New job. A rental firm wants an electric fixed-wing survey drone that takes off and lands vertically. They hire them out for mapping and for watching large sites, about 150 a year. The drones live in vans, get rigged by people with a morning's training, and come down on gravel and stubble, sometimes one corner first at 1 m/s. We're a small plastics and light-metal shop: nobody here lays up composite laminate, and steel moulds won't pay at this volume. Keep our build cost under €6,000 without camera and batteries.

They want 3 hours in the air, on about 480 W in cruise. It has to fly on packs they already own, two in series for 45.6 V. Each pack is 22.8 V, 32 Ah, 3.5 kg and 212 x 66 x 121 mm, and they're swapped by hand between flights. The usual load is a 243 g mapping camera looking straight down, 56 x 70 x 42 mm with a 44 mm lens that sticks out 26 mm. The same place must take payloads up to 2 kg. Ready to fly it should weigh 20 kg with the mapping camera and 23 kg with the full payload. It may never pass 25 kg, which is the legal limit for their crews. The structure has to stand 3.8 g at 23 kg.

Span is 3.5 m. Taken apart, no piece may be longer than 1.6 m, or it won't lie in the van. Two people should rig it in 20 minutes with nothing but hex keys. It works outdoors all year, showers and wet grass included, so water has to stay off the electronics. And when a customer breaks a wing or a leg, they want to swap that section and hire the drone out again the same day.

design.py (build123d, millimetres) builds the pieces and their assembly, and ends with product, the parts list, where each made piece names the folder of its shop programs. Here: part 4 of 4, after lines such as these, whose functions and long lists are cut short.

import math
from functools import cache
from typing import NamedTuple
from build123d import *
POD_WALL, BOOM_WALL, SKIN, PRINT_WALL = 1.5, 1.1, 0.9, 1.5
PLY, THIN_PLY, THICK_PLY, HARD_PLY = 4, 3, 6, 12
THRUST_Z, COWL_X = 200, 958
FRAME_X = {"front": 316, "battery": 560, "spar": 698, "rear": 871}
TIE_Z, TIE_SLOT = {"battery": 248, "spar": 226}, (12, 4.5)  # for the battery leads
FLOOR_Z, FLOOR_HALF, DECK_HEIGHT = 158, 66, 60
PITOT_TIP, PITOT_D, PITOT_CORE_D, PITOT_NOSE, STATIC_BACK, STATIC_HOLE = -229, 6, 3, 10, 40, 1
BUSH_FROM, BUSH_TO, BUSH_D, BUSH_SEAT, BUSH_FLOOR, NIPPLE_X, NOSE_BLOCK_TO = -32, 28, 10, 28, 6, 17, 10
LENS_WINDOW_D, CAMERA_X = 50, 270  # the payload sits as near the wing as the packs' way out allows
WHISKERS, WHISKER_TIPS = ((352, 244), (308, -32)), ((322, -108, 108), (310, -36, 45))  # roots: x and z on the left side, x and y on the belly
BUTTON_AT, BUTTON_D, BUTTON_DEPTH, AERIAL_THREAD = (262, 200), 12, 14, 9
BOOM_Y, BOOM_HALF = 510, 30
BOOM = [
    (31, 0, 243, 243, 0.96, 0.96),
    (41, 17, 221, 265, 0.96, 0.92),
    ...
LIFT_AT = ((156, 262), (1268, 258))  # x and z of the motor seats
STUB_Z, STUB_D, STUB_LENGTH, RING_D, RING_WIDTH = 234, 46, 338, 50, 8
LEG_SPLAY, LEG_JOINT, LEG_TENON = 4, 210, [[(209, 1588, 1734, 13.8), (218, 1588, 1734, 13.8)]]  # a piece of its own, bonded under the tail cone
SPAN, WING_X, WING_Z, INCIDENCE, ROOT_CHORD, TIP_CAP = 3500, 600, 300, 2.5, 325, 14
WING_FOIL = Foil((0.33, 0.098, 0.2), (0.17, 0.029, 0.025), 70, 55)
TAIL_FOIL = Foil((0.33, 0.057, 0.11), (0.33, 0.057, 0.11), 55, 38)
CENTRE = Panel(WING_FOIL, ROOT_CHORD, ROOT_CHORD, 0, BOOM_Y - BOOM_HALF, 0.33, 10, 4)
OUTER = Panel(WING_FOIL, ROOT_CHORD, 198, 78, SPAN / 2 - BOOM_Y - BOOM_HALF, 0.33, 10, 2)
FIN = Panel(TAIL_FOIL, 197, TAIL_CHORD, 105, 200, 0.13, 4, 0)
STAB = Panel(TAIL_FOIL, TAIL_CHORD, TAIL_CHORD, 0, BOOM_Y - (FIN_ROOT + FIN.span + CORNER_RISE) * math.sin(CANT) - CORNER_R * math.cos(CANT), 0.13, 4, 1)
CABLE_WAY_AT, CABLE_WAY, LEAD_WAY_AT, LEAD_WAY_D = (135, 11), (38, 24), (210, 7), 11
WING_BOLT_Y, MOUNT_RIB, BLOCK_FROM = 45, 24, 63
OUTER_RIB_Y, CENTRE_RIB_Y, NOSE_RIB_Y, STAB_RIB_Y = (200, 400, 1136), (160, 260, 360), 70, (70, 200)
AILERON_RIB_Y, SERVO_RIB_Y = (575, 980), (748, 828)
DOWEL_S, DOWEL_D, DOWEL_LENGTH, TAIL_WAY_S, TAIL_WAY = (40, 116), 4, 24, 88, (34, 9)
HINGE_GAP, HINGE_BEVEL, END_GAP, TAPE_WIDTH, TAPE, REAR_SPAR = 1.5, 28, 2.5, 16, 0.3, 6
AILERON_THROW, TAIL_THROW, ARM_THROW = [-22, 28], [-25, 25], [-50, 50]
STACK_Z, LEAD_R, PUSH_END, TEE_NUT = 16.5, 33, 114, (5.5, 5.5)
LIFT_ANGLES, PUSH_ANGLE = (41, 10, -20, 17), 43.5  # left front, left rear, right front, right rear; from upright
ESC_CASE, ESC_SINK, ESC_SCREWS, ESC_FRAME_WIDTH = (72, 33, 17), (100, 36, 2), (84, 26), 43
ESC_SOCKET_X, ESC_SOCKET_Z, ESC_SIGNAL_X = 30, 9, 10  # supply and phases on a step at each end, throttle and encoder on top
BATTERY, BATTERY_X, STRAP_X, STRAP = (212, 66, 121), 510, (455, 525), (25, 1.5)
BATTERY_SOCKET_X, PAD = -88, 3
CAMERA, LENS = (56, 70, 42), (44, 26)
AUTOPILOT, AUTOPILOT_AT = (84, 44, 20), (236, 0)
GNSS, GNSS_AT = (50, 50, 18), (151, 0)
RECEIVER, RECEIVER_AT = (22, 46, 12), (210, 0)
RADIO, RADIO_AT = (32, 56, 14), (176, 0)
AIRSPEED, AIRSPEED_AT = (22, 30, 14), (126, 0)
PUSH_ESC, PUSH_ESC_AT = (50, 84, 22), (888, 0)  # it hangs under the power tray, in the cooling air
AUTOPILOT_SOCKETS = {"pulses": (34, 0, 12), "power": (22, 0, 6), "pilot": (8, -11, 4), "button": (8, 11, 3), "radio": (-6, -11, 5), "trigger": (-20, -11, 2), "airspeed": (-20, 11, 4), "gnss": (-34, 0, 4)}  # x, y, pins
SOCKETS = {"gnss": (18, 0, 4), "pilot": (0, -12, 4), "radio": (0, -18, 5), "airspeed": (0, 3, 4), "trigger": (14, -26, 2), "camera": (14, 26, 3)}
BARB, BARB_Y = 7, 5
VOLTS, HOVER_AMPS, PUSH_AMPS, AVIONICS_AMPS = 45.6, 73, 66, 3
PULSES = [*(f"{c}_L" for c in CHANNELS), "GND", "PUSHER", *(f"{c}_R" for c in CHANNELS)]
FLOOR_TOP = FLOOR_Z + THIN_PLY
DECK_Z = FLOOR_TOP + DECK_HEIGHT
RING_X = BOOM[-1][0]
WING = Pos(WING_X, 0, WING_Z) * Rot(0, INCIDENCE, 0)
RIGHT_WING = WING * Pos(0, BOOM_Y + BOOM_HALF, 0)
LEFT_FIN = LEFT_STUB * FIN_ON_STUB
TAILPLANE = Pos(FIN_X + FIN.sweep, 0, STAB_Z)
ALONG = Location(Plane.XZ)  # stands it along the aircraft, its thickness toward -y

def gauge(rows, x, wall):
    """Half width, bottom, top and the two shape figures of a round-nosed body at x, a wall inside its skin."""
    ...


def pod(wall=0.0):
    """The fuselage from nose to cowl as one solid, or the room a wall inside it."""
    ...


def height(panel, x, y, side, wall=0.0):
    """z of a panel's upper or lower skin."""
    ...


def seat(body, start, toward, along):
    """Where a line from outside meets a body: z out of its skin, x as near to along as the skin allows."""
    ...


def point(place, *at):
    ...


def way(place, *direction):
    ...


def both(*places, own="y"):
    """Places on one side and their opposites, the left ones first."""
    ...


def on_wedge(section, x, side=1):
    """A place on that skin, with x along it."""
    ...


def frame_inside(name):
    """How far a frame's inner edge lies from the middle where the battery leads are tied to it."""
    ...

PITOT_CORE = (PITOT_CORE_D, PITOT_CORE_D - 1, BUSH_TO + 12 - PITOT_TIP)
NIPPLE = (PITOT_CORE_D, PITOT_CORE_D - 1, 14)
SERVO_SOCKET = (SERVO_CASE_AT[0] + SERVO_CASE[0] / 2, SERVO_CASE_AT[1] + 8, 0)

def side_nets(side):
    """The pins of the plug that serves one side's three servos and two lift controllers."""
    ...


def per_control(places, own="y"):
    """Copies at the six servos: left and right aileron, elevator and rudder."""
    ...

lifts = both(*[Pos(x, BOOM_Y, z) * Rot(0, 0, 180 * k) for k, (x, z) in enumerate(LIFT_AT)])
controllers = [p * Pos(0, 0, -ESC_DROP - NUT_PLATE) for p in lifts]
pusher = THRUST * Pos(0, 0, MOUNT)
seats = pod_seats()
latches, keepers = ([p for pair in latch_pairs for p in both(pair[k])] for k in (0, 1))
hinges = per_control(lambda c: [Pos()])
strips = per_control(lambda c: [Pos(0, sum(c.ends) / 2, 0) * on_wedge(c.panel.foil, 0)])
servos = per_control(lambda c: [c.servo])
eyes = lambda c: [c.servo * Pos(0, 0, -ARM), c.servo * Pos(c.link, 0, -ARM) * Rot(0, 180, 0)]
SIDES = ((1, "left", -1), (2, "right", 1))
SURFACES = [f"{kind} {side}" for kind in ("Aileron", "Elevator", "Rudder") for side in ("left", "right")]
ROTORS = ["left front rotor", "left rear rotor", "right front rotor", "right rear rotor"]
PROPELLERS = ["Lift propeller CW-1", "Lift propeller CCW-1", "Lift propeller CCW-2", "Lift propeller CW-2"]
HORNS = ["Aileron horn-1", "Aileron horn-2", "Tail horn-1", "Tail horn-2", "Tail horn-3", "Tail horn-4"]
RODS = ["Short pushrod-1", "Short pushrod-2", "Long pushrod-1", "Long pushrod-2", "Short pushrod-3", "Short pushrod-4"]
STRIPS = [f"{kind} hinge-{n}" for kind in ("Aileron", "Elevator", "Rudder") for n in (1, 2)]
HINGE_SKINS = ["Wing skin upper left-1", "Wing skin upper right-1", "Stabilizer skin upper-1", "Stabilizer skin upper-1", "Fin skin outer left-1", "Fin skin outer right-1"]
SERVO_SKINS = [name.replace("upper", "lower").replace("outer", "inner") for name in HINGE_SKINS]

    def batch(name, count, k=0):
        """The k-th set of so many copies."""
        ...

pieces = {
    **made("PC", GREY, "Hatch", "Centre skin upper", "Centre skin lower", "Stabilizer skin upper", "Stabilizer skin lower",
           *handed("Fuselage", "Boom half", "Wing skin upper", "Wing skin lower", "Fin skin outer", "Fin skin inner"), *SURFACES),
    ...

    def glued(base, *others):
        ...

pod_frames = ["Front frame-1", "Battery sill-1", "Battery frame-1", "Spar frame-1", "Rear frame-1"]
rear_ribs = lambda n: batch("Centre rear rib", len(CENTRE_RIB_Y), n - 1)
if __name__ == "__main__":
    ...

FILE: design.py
    centre_ribs = batch("Centre sleeve rib", 4) + batch("Centre nose rib", 4) + rear_ribs(1) + rear_ribs(2) + batch("Mount block", 2) + batch("Mount rib", 2) + batch("Centre root rib", 2)
    bay_ribs = lambda n: [f"{place} {kind} rib-{n}" for place in ("Inner", "Outer") for kind in ("bay", "servo")]
    wing_ribs = lambda n: [f"Root rib-{n}"] + [f"Wing {kind} rib-{n}" for kind in ("sleeve", "stop", "nose", "inner", "middle", "outer")] + bay_ribs(n)
    fin_frame = lambda n: [f"Fin spar-{n}", f"Fin rear spar-{n}", f"Fin top rib-{n}"]
    stabilizer_frame, stabilizer_ribs = ["Stabilizer rear spar-1", "Stabilizer tip left-1", "Stabilizer tip right-1"], batch("Stabilizer rib", 2 * len(STAB_RIB_Y))
    pylon_backing = {(1, "right"): 15, (2, "left"): 16, (1, "left"): 17, (2, "right"): 18}

    joins = glued("Fuselage left-1", "Fuselage right-1", "Drain tube-1") + glued("Pitot bush-1", "Nose block-1", "Pitot tube-1", "Pitot core-1", "Static nipple-1") + glued("Pitot nose-1", "Pitot core-1", "Pitot tube-1")
    joins += glued("Centre skin upper-1", "Centre skin lower-1", "Wing fairing-1", "Latch backing-5", "Latch backing-6") + glued("Stabilizer skin upper-1", "Stabilizer skin lower-1", "Aerial pad-1")
    joins += glued("Centre spar-1", *centre_ribs, *batch("Centre spar cap", 2), *batch("Centre sleeve filler", 2))
    joins += glued("Stabilizer spar-1", *stabilizer_ribs, *batch("Stabilizer spar cap", 2)) + glued("Stabilizer rear spar-1", *stabilizer_ribs)
    joins += [[nut, "Firewall-1", "press"] for nut in batch("Tee nut", 4)]  # four prongs, which aren't drawn, bite into the plywood
    joins += [[strap, held, "tie"] for strap in batch("Battery strap", 2) for held in ("Battery-1", "Battery-2", "Battery tray-1")]  # drawn tight and closed by hook and loop
    for n, skin in ((1, "lower"), (2, "upper")):
        joins += glued(f"Centre skin {skin}-1", f"Centre spar cap-{n}", "Centre nose strip-1", *centre_ribs) + glued(f"Stabilizer skin {skin}-1", f"Stabilizer spar cap-{n}", *stabilizer_frame, *stabilizer_ribs)
    for n, side, s in SIDES:
        joins += glued(f"Fuselage {side}-1", *pod_frames, "Firewall-1", "Nose block-1", "Hatch lip front-1", "Hatch lip rear-1", f"Hatch lip {side}-1", f"Latch backing-{n}", f"Latch backing-{n + 2}")
        joins += glued(f"Fuselage {side}-1", "Chin strip-1", "Keel strip-1", "Window bezel-1", "Saddle seal-1") + glued(pod_frames[n + 2], f"Wing bearer-{n}")
        joins += glued(f"Tray rail {side}-1", *pod_frames) + glued("Hatch-1", f"Latch backing-{n + 10}", f"Latch backing-{n + 12}")
        joins += glued(f"Mount block-{n}", f"Front wing bush-{n}") + glued(f"Mount rib-{n}", f"Rear wing bush-{n}") + glued("Centre skin lower-1", *batch("Wing washer", 2, n - 1))
        joins += glued(f"Torque tube-{n}", f"Centre root rib-{n}", f"Mount rib-{n}", *rear_ribs(n)) + glued(f"Centre stringer-{n}", "Centre skin upper-1", *rear_ribs(n))
        joins += glued(f"Centre root rib-{n}", f"Pin bush-{n}", f"Centre sleeve rib-{2 * n}") + glued(f"Root rib-{n}", f"Pin bush-{n + 2}") + glued(f"Wing rear spar-{n}", *bay_ribs(n))
        joins += glued(f"Wing stringer-{n}", f"Wing skin upper {side}-1", f"Wing inner rib-{n}", f"Wing middle rib-{n}", *bay_ribs(n))
        joins += glued(f"Joiner sleeve-{n}", f"Centre root rib-{n}", *batch("Centre sleeve rib", 2, n - 1), f"Centre sleeve filler-{n}")
        joins += glued(f"Joiner sleeve-{n + 2}", f"Root rib-{n}", f"Wing sleeve rib-{n}", f"Wing sleeve filler-{n}")
        joins += glued(f"Wing spar-{n}", *wing_ribs(n), *batch("Wing spar cap", 2, n - 1), f"Wing sleeve filler-{n}")
        joins += glued(f"Wing skin upper {side}-1", f"Wing skin lower {side}-1", f"Latch backing-{n + 6}")
        joins += glued(f"Fin skin outer {side}-1", f"Fin skin inner {side}-1", f"Latch backing-{n + 8}") + glued(f"Tail cone {side}-1", f"Tail spigot-{n}", f"Tail leg {side}-1")
        joins += glued(f"Stabilizer tip {side}-1", *batch("Stabilizer dowel", 2, n - 1)) + glued(f"Servo cover-{n}", f"Servo fairing-{n}")
        joins += glued(f"Boom half left-{n}", f"Boom half right-{n}") + glued(f"Incidence pin-{n}", *batch("Pylon cheek", 2, n - 1))
        joins += glued(f"Pylon sleeve-{n}", *batch("Pylon cheek", 2, n - 1)) + glued(f"Pylon deck-{n}", f"Upper longeron-{n}")
        joins += glued(f"Boom doubler-{n}", f"Lower longeron-{n}", f"Controller frame-{2 * n}", *batch("Boom former", 2, 2 * n - 1))
        joins += glued(f"Tail socket-{n}", f"Index pin-{n}") + glued(f"Tail spigot-{n}", f"Index pin-{n + 2}")
        for skin, fin_skin_name, (m, half, _) in zip(("upper", "lower"), ("outer", "inner"), SIDES):
            joins += glued(f"Wing skin {skin} {side}-1", f"Wing spar cap-{2 * n + 1 - m}", f"Wing rear spar-{n}", f"Wing nose strip {side}-1", f"Wing tip {side}-1", *wing_ribs(n))
            joins += glued(f"Fin skin {fin_skin_name} {side}-1", f"Tail cone {side}-1", *fin_frame(n))
            joins += glued(f"Boom half {half}-{n}", f"Tail socket-{n}", f"Pylon cheek-{2 * n + m - 2}", f"Front leg plate-{2 * n + m - 2}", f"Latch backing-{pylon_backing[n, half]}",
                           f"Upper longeron-{n}", f"Lower longeron-{n}", f"Pylon deck-{n}", f"Pylon strip-{n}", f"Boom doubler-{n}",
                           *batch("Boom former", 4, n - 1), *batch("Motor plate", 2, n - 1), *batch("Controller frame", 2, n - 1))
    for k in range(4):
        joins += glued(f"Controller frame-{k + 1}", *batch("Boom former", 2, k)) + glued(f"Motor plate-{k + 1}", *batch("Boom former", 2, k))
    servo_frames = [name.replace(" ", " servo frame ") + "-1" for name in SURFACES]
    for k, surface in enumerate(SURFACES):
        joins += glued(STRIPS[k], HINGE_SKINS[k], f"{surface}-1") + glued(SERVO_SKINS[k], servo_frames[k])
    joins += glued("Battery stop-1", "Battery pad-1") + glued("Battery stop-2", "Battery pad-2") + glued("Window bezel-1", "Window glass-1")

    joins += [[nut, bolt, "glue"] for nut, bolt in zip(batch("Clevis nut", 12) + batch("Tee nut", 4), batch("Clevis screw", 12) + batch("Mount screw", 4))]
    joins += [join for k, rod in enumerate(RODS) for join in glued(rod, *batch("Clevis", 2, k))]
    joins += glued("Wing bearer-1", *batch("Front wing bolt", 2)) + glued("Wing bearer-2", *batch("Rear wing bolt", 2))
    for host, copies, fastener, count in (("Lift motor base", 4, "Lift motor screw", 4), ("Lift motor rotor", 4, "Hub screw", 4), ("Controller frame", 4, "Controller screw", 4), ("Front leg plate", 4, "Front leg screw", 3),
                                          ("Pusher motor base", 1, "Pusher motor screw", 4), ("Wing bearer", 2, "Bearer screw", 4), ("Tail spigot", 2, "Tail lock screw", 1), ("Servo output", 6, "Arm screw", 1)):
        joins += [join for k in range(copies) for join in glued(f"{host}-{k + 1}", *batch(fastener, count, k))]

    # ---- Axes
    bodies, joints, loops, drives = {"airframe": []}, [], [], []
    horn_screw_sets = [batch("Horn screw", 2, k) for k in range(6)]

    def hinge(name, copies, at, axis, on="airframe", **more):
        bodies[name] = copies
        joints.append({"name": name, "type": "hinge", "on": on, "moves": name, "at": at, "axis": axis, **more})

    for k, name in enumerate(ROTORS):
        hinge(name, [f"Lift motor rotor-{k + 1}", PROPELLERS[k], f"Propeller clamp-{k + 1}", *batch("Hub screw", 4, k)], point(lifts[k], 0, 0, STACK_Z), [0, 0, 1])
        drives.append({"joint": name, "by": [f"Lift motor stator-{k + 1}", f"Lift motor rotor-{k + 1}"], "rated": 1.7, "peak": 3.5, "speed": 5800 * 6})
    # The pusher's disc reaches below the feet: it runs only in the air, and its controller parks and holds it level by the encoder for take-off and landing.
    # With its propeller it takes its 3000 W at 7,100 rpm; unloaded it runs at 9,100.
    hinge("pusher", ["Pusher motor rotor-1", "Pusher propeller-1", "Propeller washer-1", "Propeller nut-1"], point(pusher, 0, 0, STACK_Z), [1, 0, 0])
    drives.append({"joint": "pusher", "by": ["Pusher motor stator-1", "Pusher motor rotor-1"], "rated": 1.9, "peak": 4.0, "speed": 7100 * 6})
    pins = per_control(eyes)
    for k, surface in enumerate(SURFACES):
        name, axis, section = surface.lower(), way(hinges[k], 0, 1, 0), WING_FOIL if k < 2 else TAIL_FOIL
        hinge(name, [f"{surface}-1", HORNS[k], *horn_screw_sets[k]], point(hinges[k] * on_wedge(section, 0), 0, 0, TAPE / 2), axis, range=AILERON_THROW if k < 2 else TAIL_THROW, flexes=STRIPS[k])
        hinge(f"{name} arm", [f"Servo output-{k + 1}", f"Servo arm-{k + 1}", f"Arm screw-{k + 1}"], point(servos[k]), axis, range=ARM_THROW)
        hinge(f"{name} rod", [RODS[k], *batch("Clevis", 2, k), *batch("Clevis screw", 2, k), *batch("Clevis nut", 2, k)], point(pins[2 * k]), axis, on=f"{name} arm", range=ARM_THROW)
        loops.append({"between": [f"{name} rod", name], "at": point(pins[2 * k + 1]), "axis": axis})
        drives.append({"joint": name, "by": [f"Servo case-{k + 1}", f"Servo output-{k + 1}"], "rated": 1.0, "peak": 1.5, "speed": 300})

    # ---- Order of assembly
    UP, DOWN, FORE, AFT, PORT, STARBOARD = [0, 0, 1], [0, 0, -1], [-1, 0, 0], [1, 0, 0], [0, -1, 0], [0, 1, 0]

    def put(copies, side=None, travel=30, **more):
        return {"put": [copies] if isinstance(copies, str) else copies, **({"from": side, "travel": travel} if side else {}), **more}

    def group(name, *steps):
        return {"group": name, "steps": list(steps)}

    def motor(kind, k=0):
        return [f"{kind} motor {part}-{k + 1}" for part in ("base", "stator", "rotor")] + batch(f"{kind} motor bearing", 2, k)

    arm_sides = [way(p, 0, 0, 1) for p in per_control(lambda c: [ALONG])]

    def fit_servo(k):
        out = way(hinges[k], 0, 0, -1)
        return [put(servo_frames[k], -out), put(f"@servo {k + 1}", out), put(batch("Servo screw", 2, k), out)]

    def fit_surface(k):
        out = way(hinges[k], 0, 0, -1)
        return [put(f"Servo cover-{k + 1}", out), put(batch("Cover screw", 4, k), out), put(STRIPS[k], -out), put(f"@surface {k + 1}", out, 40), put(f"@pushrod {k + 1}", out),
                put(batch("Clevis screw", 2, k), arm_sides[k], 15), put(batch("Clevis nut", 2, k), -arm_sides[k], 8)]

    def fit_latch(k):
        out = way(latches[k], 0, 0, 1)
        return [put([f"Latch-{k + 1}", f"Latch keeper-{k + 1}"], out), put(batch("Latch screw", 2, 2 * k), out), put(batch("Latch screw", 2, 2 * k + 1), way(keepers[k], 0, 0, 1))]

    def capped_spar(name, kind, n):
        return group(name, put(f"{kind} spar-{n}"), put(f"{kind} spar cap-{2 * n - 1}", DOWN), put(f"{kind} spar cap-{2 * n}", UP))

    wing_up = way(WING, 0, 0, 1)
    order = [capped_spar("centre spar", "Centre", 1), capped_spar("stabilizer spar", "Stabilizer", 1), *(capped_spar(f"{side} spar", "Wing", n) for n, side, _ in SIDES)]
    for k, surface in enumerate(SURFACES):
        aft = way(hinges[k], 1, 0, 0)
        order += [group(f"servo {k + 1}", put([f"Servo case-{k + 1}", f"Servo output-{k + 1}"]), put(f"Servo arm-{k + 1}", arm_sides[k]), put(f"Arm screw-{k + 1}", arm_sides[k])),
                  group(f"surface {k + 1}", put(f"{surface}-1"), put(HORNS[k], way(strips[k], 0, 0, -1)), put(horn_screw_sets[k], way(strips[k], 0, 0, 1))),
                  group(f"pushrod {k + 1}", put(RODS[k]), put(f"Clevis-{2 * k + 1}", -aft), put(f"Clevis-{2 * k + 2}", aft))]
    order += [group(f"motor bay {k + 1}", put(f"Motor plate-{k + 1}"), *(put(former, way(p, s, 0, 0)) for former, s in zip(batch("Boom former", 2, k), (-1, 1))),
                    *([put(f"Boom doubler-{k // 2 + 1}", DOWN)] if k % 2 else [])) for k, p in enumerate(lifts)]
    for n, side, s in SIDES:
        fin_out = way(hinges[n + 3], 0, 0, 1)
        order += [
            group(f"{side} wing top", put(f"Wing skin upper {side}-1"), put(f"Latch backing-{n + 6}", DOWN, 50)),
            group(f"{side} wing", put(f"Wing skin lower {side}-1"), put(f"@{side} spar", wing_up, 60), put(f"Wing rear spar-{n}", wing_up, 60), put(wing_ribs(n), wing_up, 60), *fit_servo(n - 1),
                  put([f"Wing sleeve filler-{n}", f"Wing stringer-{n}", f"Wing nose strip {side}-1"], wing_up, 60), put([f"Joiner sleeve-{n + 2}", f"Pin bush-{n + 2}"], [0, -s, 0], 320),
                  put(f"Wing tip {side}-1", wing_up, 40), put(f"@{side} wing top", wing_up, 60), *fit_surface(n - 1), put(f"Servo fairing-{n}", -wing_up)),
            group(f"{side} boom lid", put(f"Boom half left-{n}"), put([f"Pylon cheek-{2 * n - 1}", f"Front leg plate-{2 * n - 1}", f"Latch backing-{pylon_backing[n, 'left']}"], STARBOARD, 50), put(batch("Cheek screw", 2, 2 * n - 2), PORT)),
            group(f"{side} pylon deck", put(f"Pylon deck-{n}"), put(f"Upper longeron-{n}", UP)),
            group(f"{side} boom", put(f"Boom half right-{n}"),
                  put([f"Pylon cheek-{2 * n}", f"Front leg plate-{2 * n}", f"Latch backing-{pylon_backing[n, 'right']}", f"Tail socket-{n}", f"Pylon strip-{n}"], PORT, 70),
                  put(batch("Cheek screw", 2, 2 * n - 1), STARBOARD), put(f"Index pin-{n}", DOWN), put(f"@{side} pylon deck", PORT, 70), put(f"Pylon sleeve-{n}", PORT, 70),
                  put(f"@motor bay {2 * n - 1}", PORT, 70), put(f"@motor bay {2 * n}", PORT, 70), put(f"Lower longeron-{n}", path=[[0, 0, 25], [0, -70, 0]]),
                  put(f"@{side} boom lid", PORT, 70), put(f"Incidence pin-{n}", PORT, 120), put(batch("Controller frame", 2, n - 1), DOWN),
                  put(f"Front leg-{n}", DOWN, 60), put(batch("Front leg screw", 3, 2 * n - 2), PORT), put(batch("Front leg screw", 3, 2 * n - 1), STARBOARD),
                  *(step for k in (2 * n - 2, 2 * n - 1) for step in (put(motor("Lift", k), UP), put(batch("Lift motor screw", 4, k), DOWN, 80),
                                                                      put(f"Lift controller-{k + 1}", DOWN), put(batch("Controller screw", 4, k), DOWN)))),
            group(f"{side} fin outside", put(f"Fin skin outer {side}-1"), put(f"Latch backing-{n + 8}", -fin_out)),
            group(f"{side} fin", put(f"Tail cone {side}-1"), put(f"Tail leg {side}-1", [0, s * math.sin(math.radians(LEG_SPLAY)), -math.cos(math.radians(LEG_SPLAY))]),
                  put(f"Tail spigot-{n}", FORE, 50), put(f"Index pin-{n + 2}", DOWN), put(f"Fin skin inner {side}-1", -fin_out), put(fin_frame(n), fin_out),
                  *fit_servo(n + 3), put(f"@{side} fin outside", fin_out), *fit_surface(n + 3)),
        ]
    order += [
        group("stabilizer", put("Stabilizer skin lower-1"), put("@stabilizer spar", UP), put(stabilizer_frame, UP, 80), put(stabilizer_ribs, UP), *fit_servo(2), *fit_servo(3),
              put("Stabilizer skin upper-1", UP), put("Aerial pad-1", UP), put(batch("Stabilizer dowel", 4), DOWN), *fit_surface(2), *fit_surface(3)),
        group("centre top", put("Centre skin upper-1"), put(["Latch backing-5", "Latch backing-6"], DOWN, 50)),
        group("centre wing", put("Centre skin lower-1"), put("@centre spar", wing_up, 60), put(centre_ribs[:-2], wing_up, 60), put(centre_ribs[-2:], wing_up, 60),
              put(batch("Centre sleeve filler", 2) + batch("Centre stringer", 2) + ["Centre nose strip-1"], wing_up, 60),
              *(put([f"Joiner sleeve-{n}", f"Torque tube-{n}", f"Pin bush-{n}"], [0, s, 0], 460) for n, _, s in SIDES), put("@centre top", wing_up, 60),
              put(batch("Front wing bush", 2) + batch("Rear wing bush", 2), UP, 60), put(batch("Wing washer", 4), DOWN), put("Wing fairing-1", UP, 50)),
        group("window", put("Window bezel-1"), put("Window glass-1", UP)),
        group("front stop", put("Battery stop-2"), put("Battery pad-2", AFT)),
        group("keel", put("Keel strip-1"), put(pod_frames, UP)),
        group("firewall", put("Firewall-1"), put(batch("Tee nut", 4), FORE)),
        group("pitot", put("Pitot bush-1"), put("Pitot core-1", AFT, 280), put("Pitot tube-1", FORE, 240), put("Pitot nose-1", FORE)),
        group("pusher", put(motor("Pusher")), put("Pusher mount-1", FORE), put(batch("Pusher motor screw", 4), FORE)),
        group("power tray", put("Power tray-1"), put(batch("Board spacer", 8), UP), put(batch("Power tray screw", 8), DOWN), put("Pusher controller-1", DOWN), put(batch("Pusher controller screw", 2), UP),
              put(["Power board-1", "Regulator board-1"], UP), put(batch("Board screw", 8), UP)),
        group("nose tray", put("Nose tray-1"), put(batch("Deck spacer", 4) + ["Camera-1", "Airspeed sensor-1", "Telemetry radio-1", "Pilot receiver-1"], UP, 80), put(batch("Nose tray screw", 12), DOWN)),
        group("deck", put("Avionics deck-1"), put(["Flight controller-1", "Satellite receiver-1"], UP), put(batch("Avionics screw", 4), DOWN)),
        group("hatch", put("Hatch-1"), *(put([f"Latch backing-{n + 10}", f"Latch backing-{n + 12}"], path=[[0, -20 * s, 0], [0, 0, -40]]) for n, _, s in SIDES)),
        group("left shell", put("Fuselage left-1"), put(["Hatch lip left-1", "Latch backing-1", "Latch backing-3"], STARBOARD, 130)),
        put("Fuselage right-1"),
        put(["Hatch lip right-1", "Latch backing-2", "Latch backing-4"], PORT, 130),
        put("@keel", PORT, 220),
        put(["Nose block-1", "Chin strip-1", "Hatch lip front-1", "Hatch lip rear-1"], PORT, 220),
        put(["Tray rail left-1", "Tray rail right-1"], path=[[0, 0, 24], [800, 0, 0]]),
        put("@firewall", PORT, 170),
        put(batch("Wing bearer", 2), PORT, 200),
        put(batch("Bearer washer", 8), path=[[20, 0, 0], [0, -200, 0]]),
        put(batch("Bearer screw", 8), path=[[20, 0, 0], [0, -200, 0]]),
        put("@left shell", PORT, 130),
        *(put(f"Sill screw-{k + 1}", way(p, 0, 0, 1)) for k, p in enumerate(both(seats["sill"]))),
        put("@window", UP, 240),
        put("Saddle seal-1", in_place="poured"),
        put("Drain tube-1", way(seats["vent"], 0, 0, 1)),
        put("@pitot", FORE, 70),
        put("Static nipple-1", path=[[0, 0, 6], [120, 0, 0], [0, 0, 160]]),
        *(step for name, nut, p in zip(("Short aerial-1", "Long aerial-1", "Arming button-1"), ("Aerial nut-1", "Aerial nut-2", "Button nut-1"), (*seats["aerials"], seats["button"]))
          for step in (put(name, way(p, 0, 0, 1)), put(nut, path=[way(p, 0, 0, -40), [-50, 0, 0], [0, 0, 170]]))),
        put("@power tray", path=[[0, 0, 26], [-470, 0, 0], [0, 0, 220]]),
        put("Battery tray-1", path=[[0, 0, 8], [-150, 0, 0], [0, 0, 220]]),
        put("@nose tray", UP, 240),
        put("Battery stop-1", UP, 200),
        put("Battery pad-1", path=[[-5, 0, 0], [0, 0, 200]]),
        put(batch("Tray screw", 12) + batch("Stop screw", 2), UP, 200),
        put("@deck", UP, 150),
        put(batch("Deck screw", 4), UP, 140),
        put("@pusher", AFT),
        put(batch("Mount screw", 4), AFT, 130),
        put("Cowl-1", AFT, 130),
        put(batch("Cowl screw", 4), AFT, 100),
        put("@centre wing", UP, 80),
        put(batch("Front wing bolt", 2) + batch("Rear wing bolt", 2), UP, 70),
        *(step for n, side, s in SIDES for step in (put(f"Wing joiner-{n}", [0, s, 0], 320), put(f"@{side} boom", [0, s, 0], 420), put(f"@{side} wing", [0, s, 0], 320),
                                                    put(f"@{side} fin", AFT, 60), put(f"Tail lock screw-{n}", DOWN))),
        put("@stabilizer", UP, 60),
        *(put(f"Battery-{n}", path=[[0, 0, 2], [-103, 0, 0], [0, 0, 220]]) for n in (1, 2)),
        put("@front stop", UP, 200),
        put(batch("Thumb screw", 2), UP, 200),
        put(batch("Battery strap", 2), in_place="threaded"),
        put("@hatch", UP, 110),
        *(step for k in range(10) for step in fit_latch(k)),
        put(PROPELLERS, UP), put(batch("Propeller clamp", 4), UP), put(batch("Hub screw", 16), UP),
        put("Pusher propeller-1", AFT, 50), put("Propeller washer-1", AFT), put("Propeller nut-1", AFT),
    ]

    def controls(roll, pitch, yaw):
        return dict(zip((name.lower() for name in SURFACES), (roll, -roll, pitch, pitch, yaw, -yaw)))

    def lift(turns):
        return {name: hand * 360 * turns - start for name, hand, start in zip(ROTORS, (-1, 1, 1, -1), LIFT_ANGLES)}

    show = [{"move": controls(22, -25, 25), "seconds": 0.7}, {"move": controls(-22, 25, -25), "seconds": 0.8}, {"move": controls(0, 0, 0), "seconds": 0.4},
            {"move": lift(4), "seconds": 1.5, "steady": True}, {"move": {**lift(8), "pusher": 1440, **controls(0, -10, 0)}, "seconds": 1.5, "steady": True},
            {"move": {"pusher": 3240, **controls(15, 0, 10)}, "seconds": 1.2, "steady": True},
            {"move": {**lift(11), "pusher": 3600 + PUSH_ANGLE - 90, **controls(0, 0, 0)}, "seconds": 1.1, "steady": True}]

    # ---- Wiring
    # 45.6 V: two packs in series, plugged by hand -> power board -> four lift controllers on XT60, each behind a 60 A fuse, and the pusher's on XT90 behind 70 A.
    # At 23 kg hover draws 73 A, cruise 11 A, and the seconds of transition 142 A. No fuse is shared, and each controller limits its own current: lift 55 A, pusher 66 A.
    # Regulator board, behind a 4 A fuse of its own: 7.4 V 5 A for each side's three servos, 5 V 2 A for flight controller and sensors, 12 V 1 A for the camera.
    # Each motor has its controller beside it (lift 80 A, pusher 120 A), which parks the propeller by the motor's Hall encoder.
    # Each servo has its driver and potentiometer inside.
    # Eleven pulses run from the flight controller through the regulator board. The arming button and the pilot's stop switch cut them.
    # Plug pairs lie where the aircraft comes apart, with slack to draw them out: at pylon, outer wing, tail ring, fin top and pusher motor.
    # The centre wing's cables lie in loops under it, so that they are plugged with the wing held 100 mm over its saddle.
    FREE_LENGTHS = {
        "Centre front": [250, 432, 72], "Centre rear": [245, 432, 55], "Centre signal": [285, 432, 50], "Boom front": [230, 148, 148, 153, 115],
        "Lift phases": [105], "Encoder lead": [105], "Boom rear": [245, 108, 108, 130], "Boom signal": [21, 120, 80, 135, 148, 148, 153, 135, 150, 108, 108, 150, 150, 190],
        "Aileron lead": [175, 162, 196, 186, 160], "Fin loom": [360, 165, 135], "Elevator lead": [165, 125], "Battery lead": [108, 150, 195, 101, 195, 150, 108], "Board link": [110, 150],
        "Pusher supply": [255], "Pusher signal": [165], "Pusher phases": [165], "Motor phases": [165], "Pusher encoder": [175], "Motor encoder": [140],
        "Pulse cable": [140, 160, 150, 120, 235], "Autopilot supply": [160, 160, 150, 120, 220], "Camera supply": [135, 160, 150, 118, 165],
        "Satellite lead": [60], "Pilot lead": [170], "Radio lead": [170], "Trigger lead": [175], "Airspeed lead": [200], "Button lead": [125],
        "Short aerial lead": [245], "Long aerial lead": [430], "Side whisker": [210, 50, 165], "Belly whisker": [210, 85], "Pitot hose": [80], "Static hose": [165],
    }
    COLOURS = ["red", "white", "yellow", "green", "blue", "orange", "brown", "violet", "grey", "pink", "white"]
    harnesses = []

    def harness(kind, after, ends, runs, forks=None, side="", cover=None, **conductors):
        """A run lists ends and forks by name, tapes, and the points between them; each free length comes from the cutting list."""
        lengths, holds, ways = iter(FREE_LENGTHS[kind]), dict(forks or {}), []
        for run in runs:
            via = []
            for stop in run[:-1]:
                if isinstance(stop, dict):
                    holds[f"t{len(holds) + 1}"] = stop
                    stop = f"t{len(holds)}"
                via += [stop, next(lengths)] if isinstance(stop, str) else [stop]
            ways.append({"via": via + run[-1:], **({"cover": cover} if cover else {})})
        harnesses.append({"name": f"{kind} {side}".strip(), "after": after, "ends": ends, "holds": holds, "runs": ways, **conductors})

    def end(on, by, at, out, row=(0, 1, 0), **more):
        return {"on": on, "by": by, "at": at, "out": out, "row": row, **more}

    def inline(mates, by, at, out, row=(0, 1, 0), **more):
        return {"mates": mates, "by": by, "at": at, "out": out, "row": row, "keyed": "colour band", **more}

    def socket(board_name, ref, **more):
        return {"board": f"{board_name} board-1", "ref": f"J{ref}", **more}

    def tape(on, at, along, by="tape"):
        return {"by": by, "on": on, "at": at, "along": along}

    def supply_pair(net, size, amps):
        return [["GND", "a.1", "b.1", f"{size} silicone black", amps], [net, "a.2", "b.2", f"{size} silicone red", amps]]

    def phases(size, amps):
        return [[net, f"a.{k + 1}", f"b.{k + 1}", f"{size} silicone black", amps] for k, net in enumerate("UVW")]

    def signal_wire(net, start, finish):
        power = net == "GND" or net.startswith("SERVO")
        return [net, start, finish, "AWG22 " + ("black" if net == "GND" else "red") if power else "AWG26 white", 1 if power else 0.01]

    def pin_to_pin(nets, amps=0.2):
        return [[net, f"a.{k + 1}", f"b.{k + 1}", "AWG26 silicone " + ("black" if net == "GND" else COLOURS[k % len(COLOURS)]), amps] for k, net in enumerate(nets) if net]

    def servo_plug(k):
        x, y, z = SERVO_SOCKET
        return end(f"Servo case-{k + 1}", "JST PA 3", point(servos[k], x, -y if k in (0, 2, 5) else y, z), way(servos[k], 1, 0, 0), way(servos[k], 0, 1, 0))

    for n, side, s in SIDES:
        letter, outboard, boom_y = side[0].upper(), [0, s, 0], s * BOOM_Y
        nets, boom_half, boom_open = side_nets(letter), f"Boom half right-{n}", f"Lower longeron-{n}"
        here = lambda p: Vector(p.X, s * abs(p.Y), p.Z)
        in_wing = lambda x, y, z: here(point(WING, x, y, z))
        in_panel = lambda x, y, z: here(point(RIGHT_WING, x, y, z))
        in_lead_way = lambda y: in_panel(LEAD_WAY_AT[0], y, LEAD_WAY_AT[1])
        in_fin = lambda x, y, z=0: here(point(LEFT_FIN, x, y, z))
        in_tail = lambda x, y, z=0: here(point(TAILPLANE, x, y, z))
        on_floor = lambda x, y, above, on=boom_half: tape(on, (x, boom_y + y, gauge(BOOM, x, BOOM_WALL)[1] + above), AFT)
        lift_supply = lambda kind: supply_pair(f"V_{kind.upper()}_{letter}", "AWG12", HOVER_AMPS / 4)
        servo_nets = lambda channel: [f"{channel}_{letter}", f"SERVO_{letter}", "GND"]
        chordwise, fin_up = way(WING, 1, 0, 0), in_fin(0, 1) - in_fin(0, 0)

        # Centre wing: three cables through the torque tube, with a dab of sealant in each of its mouths; their plugs lie in the pylon
        at_pylon = {}
        for kind, (x, z), plug, (plug_x, plug_z), start, loop in (
                ("front", (125, 5), "XT60", (180, -4), ("Power", 5 + 2 * s), [(792, 50 * s, 226), (775, 74 * s, 240), (742, 72 * s, 254), (722, 46 * s, 254), (722, 16 * s, 268), in_wing(124, 12, -4)]),
                ("rear", (137, 5), "XT60", (180, 6), ("Power", 5 + s), [(802, 22 * s, 226), (822, 42 * s, 246), (806, 62 * s, 262), (775, 50 * s, 264), (750, 18 * s, 270), in_wing(140, 12, -4)]),
                ("signal", (141, 16), "Micro-Fit 2x7", (170, 17), ("Regulator", n + 1), [(848, 42 * s, 216), (846, 72 * s, 234), (843, 58 * s, 264), (825, 22 * s, 264), (786, 12 * s, 276), in_wing(158, 10, 10)])):
            at = in_wing(plug_x, BOOM_Y, plug_z)
            at_pylon[kind] = inline(f"Centre {kind} {side}.b", plug, at, chordwise)
            dabs = [tape(f"Torque tube-{n}", in_wing(x, y, z), outboard, "glue") for y in (WING_BOLT_Y, CENTRE.span - 6)]
            harness(f"Centre {kind}", "Torque tube-2", {"a": socket(*start, keyed="colour band"), "b": inline(f"Boom {kind} {side}.a", plug, at, -chordwise)},
                    [["a", *loop, *dabs, in_wing(x + 8, BOOM_Y - 10, (z + plug_z) / 2), "b"]], side=side, cover="braid" if kind == "signal" else None,
                    wires=[signal_wire(net, f"a.{k + 1}", f"b.{k + 1}") for k, net in enumerate(nets)] if kind == "signal" else lift_supply(kind))

        # Boom: a supply pair and three phases for each motor, and the signal loom
        ahead, behind, throttle, to_throttle = (720, 575, 430, 280), (920, 1025, 1130), {}, {}
        for k, kind, fall, stations in ((2 * n - 2, "front", [(810, boom_y - 9, 286), (822, boom_y - 19, 266), (842, boom_y - 10, 236), (815, boom_y, 213)], ahead),
                                        (2 * n - 1, "rear", [(815, boom_y - 7, 296), (834, boom_y - 19, 279), (852, boom_y - 20, 250), (865, boom_y - 17, 218), (885, boom_y - 8, 250), (902, boom_y, 220)], behind)):
            in_bay = lambda x, z, y=0: point(lifts[k], x, 0, z) + Vector(0, y, 0)
            controller = lambda by, x, z: end(f"Lift controller-{k + 1}", by, point(controllers[k], x, 0, z), UP)
            throttle[kind], to_throttle[kind] = controller("JST PA 2", ESC_SIGNAL_X, ESC_CASE[2]), [in_bay(75, -42, 16), in_bay(49, -34, 13), in_bay(24, -25, 14)]
            harness(f"Boom {kind}", boom_open, {"a": at_pylon[kind], "b": controller("XT60", ESC_SOCKET_X, ESC_SOCKET_Z)},
                    [["a", *fall, *(on_floor(x, 0, 6.6, f"Lower longeron-{n}") for x in stations), in_bay(70, -24), in_bay(46, -18), "b"]], side=side, wires=lift_supply(kind))
            harness("Lift phases", f"Lift motor screw-{4 * k + 1}", {"a": controller("MR60", -ESC_SOCKET_X, ESC_SOCKET_Z), "b": end(f"Lift motor base-{k + 1}", "lead", in_bay(LEAD_R, 0), DOWN)},
                    [["a", in_bay(-18, -16, -4), in_bay(2, -18, -14), in_bay(22, -15, -4), "b"]], side=f"{side} {kind}", wires=phases("AWG12", 26))
            harness("Encoder lead", f"Lift motor screw-{4 * k + 1}", {"a": controller("JST GH 3", -ESC_SIGNAL_X, ESC_CASE[2]), "b": end(f"Lift motor base-{k + 1}", "lead", in_bay(LEAD_R, 0, 8), DOWN, AFT)},
                    [["a", in_bay(-22, -22, 10), in_bay(-18, -11, 19), in_bay(20, -12, 15), "b"]], side=f"{side} {kind}", cover="twisted", wires=pin_to_pin(["+5V", "HALL", "GND"], 0.02))
        wing_plug, tail_plug, top_plug = in_panel(165, 50, LEAD_WAY_AT[1]), (RING_X, boom_y, STUB_Z), in_fin(FIN.sweep + TAIL_WAY_S, FIN.span)
        pins_out = {"wing": (8, 1, 4), "tail": (9, 2, 5, 10, 3, 6), "front": (11, 7), "rear": (12, 13)}
        harness("Boom signal", boom_open, {"a": at_pylon["signal"], "wing": inline(f"Aileron lead {side}.a", "Dupont 3", wing_plug, chordwise),
                                           "tail": inline(f"Fin loom {side}.a", "Micro-Fit 2x3", tail_plug, FORE), **throttle},
                [["a", "pylon", in_lead_way(-6), in_lead_way(25), "wing"], ["pylon", (817, boom_y + 9, 298), (823, boom_y + 18, 276), "down", (795, boom_y + 19, 220), *(on_floor(x, 20, 7.5) for x in ahead), *to_throttle["front"], "front"],
                 ["down", (850, boom_y + 19, 220), *(on_floor(x, 20, 8) for x in behind[:2]), "floor", *to_throttle["rear"], "rear"],
                 ["floor", (1218, boom_y + 13, 226), tape(boom_half, (LIFT_AT[1][0], boom_y + BOOM_HALF - 4, 226), AFT), (1318, boom_y + 13, 228), "tail"]],
                {"pylon": {"at": in_wing(198, BOOM_Y, 16), "along": chordwise}, "down": {"at": (823, boom_y + 18, 250), "along": DOWN}, "floor": on_floor(behind[2], 20, 8)}, side, "braid",
                wires=[signal_wire(nets[pin - 1], f"a.{pin}", f"{name}.{k + 1}") for name, used in pins_out.items() for k, pin in enumerate(used)])

        # Outer wing, fin and stabilizer: the servos' leads
        lead_wires = lambda channel: [signal_wire(net, f"a.{k + 1}", f"b.{k + 1}") for k, net in enumerate(servo_nets(channel))]
        on_panel = lambda x, y: tape(f"Wing skin lower {side}-1", in_panel(x, y, height(OUTER, x, y, -1, SKIN) + 1.8), outboard)
        harness("Aileron lead", f"Wing tip {side}-1", {"a": inline(f"Boom signal {side}.wing", "Dupont 3", wing_plug, -chordwise), "b": servo_plug(n - 1)},
                [["a", in_panel(135, 72, 6), in_panel(180, 105, 2), on_panel(210, 145), in_lead_way(OUTER_RIB_Y[0]), on_panel(210, 300), in_lead_way(OUTER_RIB_Y[1]), on_panel(210, 490), in_lead_way(AILERON_RIB_Y[0]), on_panel(210, 670), in_lead_way(SERVO_RIB_Y[0]),
                  in_panel(220, 790, 3), in_panel(208, 800, 2.3), "b"]], side=side, wires=lead_wires("AILERON"))
        harness("Fin loom", f"Servo screw-{2 * n + 8}", {"a": inline(f"Boom signal {side}.tail", "Micro-Fit 2x3", tail_plug, AFT), "top": inline(f"Elevator lead {side}.a", "Dupont 3", top_plug, -fin_up, AFT), "b": servo_plug(n + 3)},
                [["a", (1600, boom_y, STUB_Z), in_fin(60, -14), in_fin(90, 15), "fork", in_fin(178, 122, 3), in_fin(193, 165, 2), "top"], ["fork", in_fin(186, 112, -2), in_fin(194, 131, -2), in_fin(184, 142, -2), "b"]],
                {"fork": tape(f"Fin skin inner {side}-1", in_fin(135, 60, height(FIN, 135, 60, -1, SKIN) + 2.4), (in_fin(1, 1) - in_fin(0, 0)).normalized())}, side, "twisted",
                wires=[signal_wire(net, f"a.{3 * j + k + 1}", f"{name}.{k + 1}") for j, (name, channel) in enumerate((("top", "ELEVATOR"), ("b", "RUDDER"))) for k, net in enumerate(servo_nets(channel))])
        harness("Elevator lead", "Servo screw-8", {"a": inline(f"Fin loom {side}.top", "Dupont 3", top_plug, fin_up, AFT), "b": servo_plug(n + 1)},
                [["a", in_tail(TAIL_WAY_S, STAB.span + 14, -5), in_tail(TAIL_WAY_S, STAB.span - 10), tape("Stabilizer skin lower-1", in_tail(98, 340, height(STAB, 98, 0, -1, SKIN) + 1.8), outboard),
                  in_tail(103, 262, -2), in_tail(91, 249, -2), "b"]], side=side, wires=lead_wires("ELEVATOR"))

    # Fuselage: power
    def on_side(x, z, s, off):
        return tape("Fuselage right-1" if s > 0 else "Fuselage left-1", point(seat(pod(), (x, 200 * s, z), (0, -s, 0), AFT), 0, 0, -POD_WALL - off), AFT)

    pack_plug = lambda n, s: end(f"Battery-{n}", "XT90", (BATTERY_X + BATTERY_SOCKET_X, s * BATTERY[1] / 2, FLOOR_TOP + BATTERY[2]), UP, amps=110, mm2=16, keyed="either pack fits either plug")
    tray_in = "Tray screw-1"
    tied = lambda name, s: {"tie": f"{name.title()} frame-1", "at": (FRAME_X[name] + PLY / 2, s * (frame_inside(name) - 5), TIE_Z[name]), "along": (1, 0, -1), "after": tray_in}
    beside_pack = lambda s: [(440, 48 * s, 318), (478, 70 * s, 291), (530, 77 * s, 268), tied("battery", s), (630, 82 * s, 237), tied("spar", s), (724, 64 * s, 211), (722, 32 * s, 205)]
    harness("Battery lead", "Board screw-1", {"minus": socket("Power", 2, out=UP), "low": pack_plug(1, -1), "high": pack_plug(2, 1), "plus": socket("Power", 1, out=UP)},
            [["minus", *beside_pack(-1)[::-1], "low"], ["low", (412, 0, 326), "high"], ["high", *beside_pack(1), "plus"]],
            wires=[["GND", "low.1", "minus.1", "16 mm2 silicone black", HOVER_AMPS], ["MIDDLE", "low.2", "high.1", "16 mm2 silicone blue", HOVER_AMPS],
                   ["VBAT", "high.2", "plus.1", "16 mm2 silicone red", HOVER_AMPS]])
    harness("Board link", tray_in, {"a": socket("Power", 8), "b": socket("Regulator", 1)}, [["a", (762, -55, 210), (790, -85, 203), on_side(825, 200, -1, 2.6), (872, -66, 204), (902, -25, 208), "b"]],
            wires=[[net, f"a.{k + 1}", f"b.{k + 1}", f"AWG20 {colour}", amps] for k, (net, colour, amps) in enumerate((("VOLTAGE", "yellow", 0.01), ("VREG", "red", 3), ("CURRENT", "white", 0.01), ("GND", "black", 3)))])

    # The pusher controller's leads rise behind the tray; the motor's join them under the wing's saddle, where a hand reaches them
    controller_lead = lambda y: end("Pusher controller-1", "lead", (PUSH_ESC_AT[0] + PUSH_ESC[0] / 2, y, FLOOR_Z - PUSH_ESC[2] / 2), AFT)
    harness("Pusher supply", "Board screw-1", {"a": socket("Power", 5, out=UP), "b": controller_lead(-24)},
            [["a", (815, 0, 236), (850, 0, 232), (890, -14, 224), (925, -24, 208), (941, -24, 176), (930, -24, 149), "b"]], wires=supply_pair("V_PUSHER", "8 mm2", 40))
    harness("Pusher signal", "Board screw-1", {"a": socket("Regulator", 7), "b": controller_lead(-38)},
            [["a", (858, 2, 194), (900, -32, 192), (930, -40, 180), (930, -39, 152), "b"]], wires=pin_to_pin(["GND", "PUSHER"]))
    for kind, plug, at, y, radius, rise, wires, more in (
            ("phases", "bullet", (900, 0, 252), 20, LEAD_R, [(940, 0, 174), (933, -3, 205), (928, -26, 238), (910, -38, 252)], phases("AWG10", 40), {"mm2": 6}),  # 5.5 mm gold bullets
            ("encoder", "JST SM 3", (926, 0, 268), 37, LEAD_R - 8, [(947, 0, 184), (945, -10, 225), (938, -32, 258)], pin_to_pin(["+5V", "HALL", "GND"], 0.02), {})):
        harness(f"Pusher {kind}", "Board screw-1", {"a": controller_lead(y), "b": inline(f"Motor {kind}.a", plug, at, STARBOARD, UP, **more)},
                [["a", (936, y, 158), (938, y + 4, 200), (at[0] + 14, 40, at[2] - 8), "b"]], wires=wires)
        harness(f"Motor {kind}", "Mount screw-1", {"a": inline(f"Pusher {kind}.b", plug, at, PORT, UP, **more), "b": end("Pusher motor base-1", "lead", point(pusher, radius, 0, 0), FORE)},
                [["a", *rise[::-1], "b"]], wires=wires)

    # Fuselage: signals
    def autopilot(name):
        x, y, count = AUTOPILOT_SOCKETS[name]
        return end("Flight controller-1", f"JST GH {count}", (AUTOPILOT_AT[0] + x, y, DECK_Z + THIN_PLY + AUTOPILOT[2]), UP, keyed="label")

    def unit(copy, name, x, top):
        dx, y, count = SOCKETS[name]
        return end(copy, f"JST GH {count}", (x + dx, y, top), UP, keyed="label")

    fitted_out = "Deck screw-1"
    for kind, ref, far, s, z, wires, near_points, far_points in (
            ("Pulse cable", 4, autopilot("pulses"), -1, 178, pin_to_pin(PULSES), [(828, -16, 196), (818, -62, 186)], [(296, -66, 225), (282, -28, 264)]),
            ("Autopilot supply", 5, autopilot("power"), 1, 196, pin_to_pin(["+5V", "+5V", "CURRENT", "VOLTAGE", "GND", "GND"], 1), [(838, -2, 202), (826, 24, 202), (814, 62, 197)], [(294, 62, 232), (268, 26, 264)]),
            ("Camera supply", 6, unit("Camera-1", "camera", CAMERA_X, FLOOR_TOP + CAMERA[2]), 1, 178, pin_to_pin(["+12V", None, "GND"], 0.5), [(838, 15, 190), (824, 32, 187), (812, 70, 180)], [(298, 72, 190), (288, 48, 213)])):
        past = lambda frame_name: (FRAME_X[frame_name], 75 * s, z)
        tapes = [on_side(x, z, s, 1.5 + len(wires) / 6) for x in (772, 630, 500, 385)]
        harness(kind, fitted_out, {"a": socket("Regulator", ref), "b": far}, [["a", *near_points, tapes[0], past("spar"), tapes[1], past("battery"), *tapes[2:4], past("front"), *far_points, "b"]], cover="braid", wires=wires)
    for kind, name, far, signals, points in (
            ("Satellite lead", "gnss", unit("Satellite receiver-1", "gnss", GNSS_AT[0], DECK_Z + THIN_PLY + GNSS[2]), ["+5V", "CAN_H", "CAN_L"], [(186, 0, 266)]),
            ("Pilot lead", "pilot", unit("Pilot receiver-1", "pilot", RECEIVER_AT[0], FLOOR_TOP + RECEIVER[2]), ["+5V", "RC_IN", "RC_OUT"], [(243, -35, 260), (236, -62, 235), (224, -54, 202), (213, -25, 194)]),
            ("Radio lead", "radio", unit("Telemetry radio-1", "radio", RADIO_AT[0], FLOOR_TOP + RADIO[2]), ["+5V", "TX", "RX", "CTS"], [(226, -35, 260), (208, -62, 235), (190, -56, 202), (179, -30, 195)]),
            ("Trigger lead", "trigger", unit("Camera-1", "trigger", CAMERA_X, FLOOR_TOP + CAMERA[2]), ["SHUTTER"], [(220, -38, 266), (238, -68, 242), (254, -56, 215), (266, -32, 214)]),
            ("Airspeed lead", "airspeed", unit("Airspeed sensor-1", "airspeed", AIRSPEED_AT[0], FLOOR_TOP + AIRSPEED[2]), ["+5V", "SCL", "SDA"], [(205, 35, 260), (175, 60, 236), (153, 52, 205), (146, 24, 196), (131, 7, 192)]),
            ("Button lead", "button", end("Arming button-1", "lead", point(seats["button"], 0, 0, -BUTTON_DEPTH), way(seats["button"], 0, 0, -1), AFT), ["ARM", "LAMP"], [(246, 35, 260), (256, 62, 235), (262, 70, 206)])):
        harness(kind, fitted_out, {"a": autopilot(name), "b": far}, [["a", *points, "b"]], cover="twisted", wires=pin_to_pin([*signals, "GND"], 0.8 if name == "radio" else 0.2))

    # Fuselage: aerials and pitot hoses
    coax = [{"kind": "coax", "d": 1.2, "from": "a", "to": "b"}]
    for kind, place, dx, points in (("Short aerial", seats["aerials"][0], 10, [(194, -52, 180), (230, -74, 186), (285, -78, 202), (320, -78, 214), (362, -78, 223)]),
                                    ("Long aerial", seats["aerials"][1], -10, [(172, -55, 178), (215, -74, 180), (275, -80, 188), (320, -80, 196), (430, -84, 200), (522, -79, 201)])):
        harness(f"{kind} lead", fitted_out, {"a": end("Telemetry radio-1", "U.FL", (RADIO_AT[0] + dx, -22, FLOOR_TOP + RADIO[2]), UP, AFT, exit=PORT, keyed="either aerial fits either port"),
                                             "b": end(f"{kind}-1", "lead", point(place, 0, 0, -AERIAL_THREAD), way(place, 0, 0, -1), AFT)}, [["a", *points, "b"]], cables=coax)
    whiskers = ("Side whisker", 4, [(225, -2, 178), (231, -32, 182), (250, -60, 195), (284, -72, 216), (304, -77, 232), on_side(332, 238, -1, 0.8), (345, -84, 243)], [(354, -118, 232), (354, -112, 160)]), ("Belly whisker", 14, [(226, 10, 175), (234, -10, 170), (236, -45, 167), (254, -71, 164), (272, -71, 144), (288, -55, 140), (304, -36, 141)], [])
    for (kind, y, points, hanging), place, tip in zip(whiskers, seats["whiskers"], WHISKER_TIPS):
        harness(kind, fitted_out, {"a": end("Pilot receiver-1", "U.FL", (RECEIVER_AT[0], y, FLOOR_TOP + RECEIVER[2]), UP, exit=AFT, keyed="label"), "b": {"by": "open", "at": tip, "out": UP}},
                [["a", *points, {"by": "glue", "on": "Fuselage left-1", "at": point(place), "along": way(place, 0, 0, 1)}, *hanging, "b"]], cables=[{**coax[0], "kind": "grey coax"}])
    for kind, start, s, points in (("Pitot hose", end("Pitot core-1", "fitting", (PITOT_TIP + PITOT_CORE[2], 0, THRUST_Z), AFT), -1, []),
                                   ("Static hose", end("Static nipple-1", "fitting", (NIPPLE_X, 0, THRUST_Z + PITOT_D / 2 - 0.5 + NIPPLE[2]), UP), 1, [(34, 4, 244), (56, 12, 222), (70, 12, 180)])):
        barb = (AIRSPEED_AT[0] - AIRSPEED[0] / 2 - BARB, s * BARB_Y, FLOOR_TOP + AIRSPEED[2] / 2)
        harness(kind, fitted_out, {"a": start, "b": end("Airspeed sensor-1", "fitting", barb, FORE)}, [["a", *points, "b"]], cables=[{"kind": "PU hose 4x2.5", "d": 4, "from": "a", "to": "b"}])

    product = {
        "name": "Electric VTOL fixed-wing survey drone, 3.5 m span",
        "yearly": 150,
        "pieces": pieces,
        "bodies": bodies,
        "joins": joins,
        "joints": joints,
        "loops": loops,
        "drives": drives,
        "tools": [{"on": "Camera-1", "at": [CAMERA_X, 0, FLOOR_TOP], "payload_kg": 2}],
        "balances": True,
        "harnesses": harnesses,
        "order": order,
        "show": show,
        "spec": {"grams": 20000, "size": [None, SPAN, None], "volts": VOLTS, "watts": 480, "run_hours": 3, "use": "outdoor"},
    }
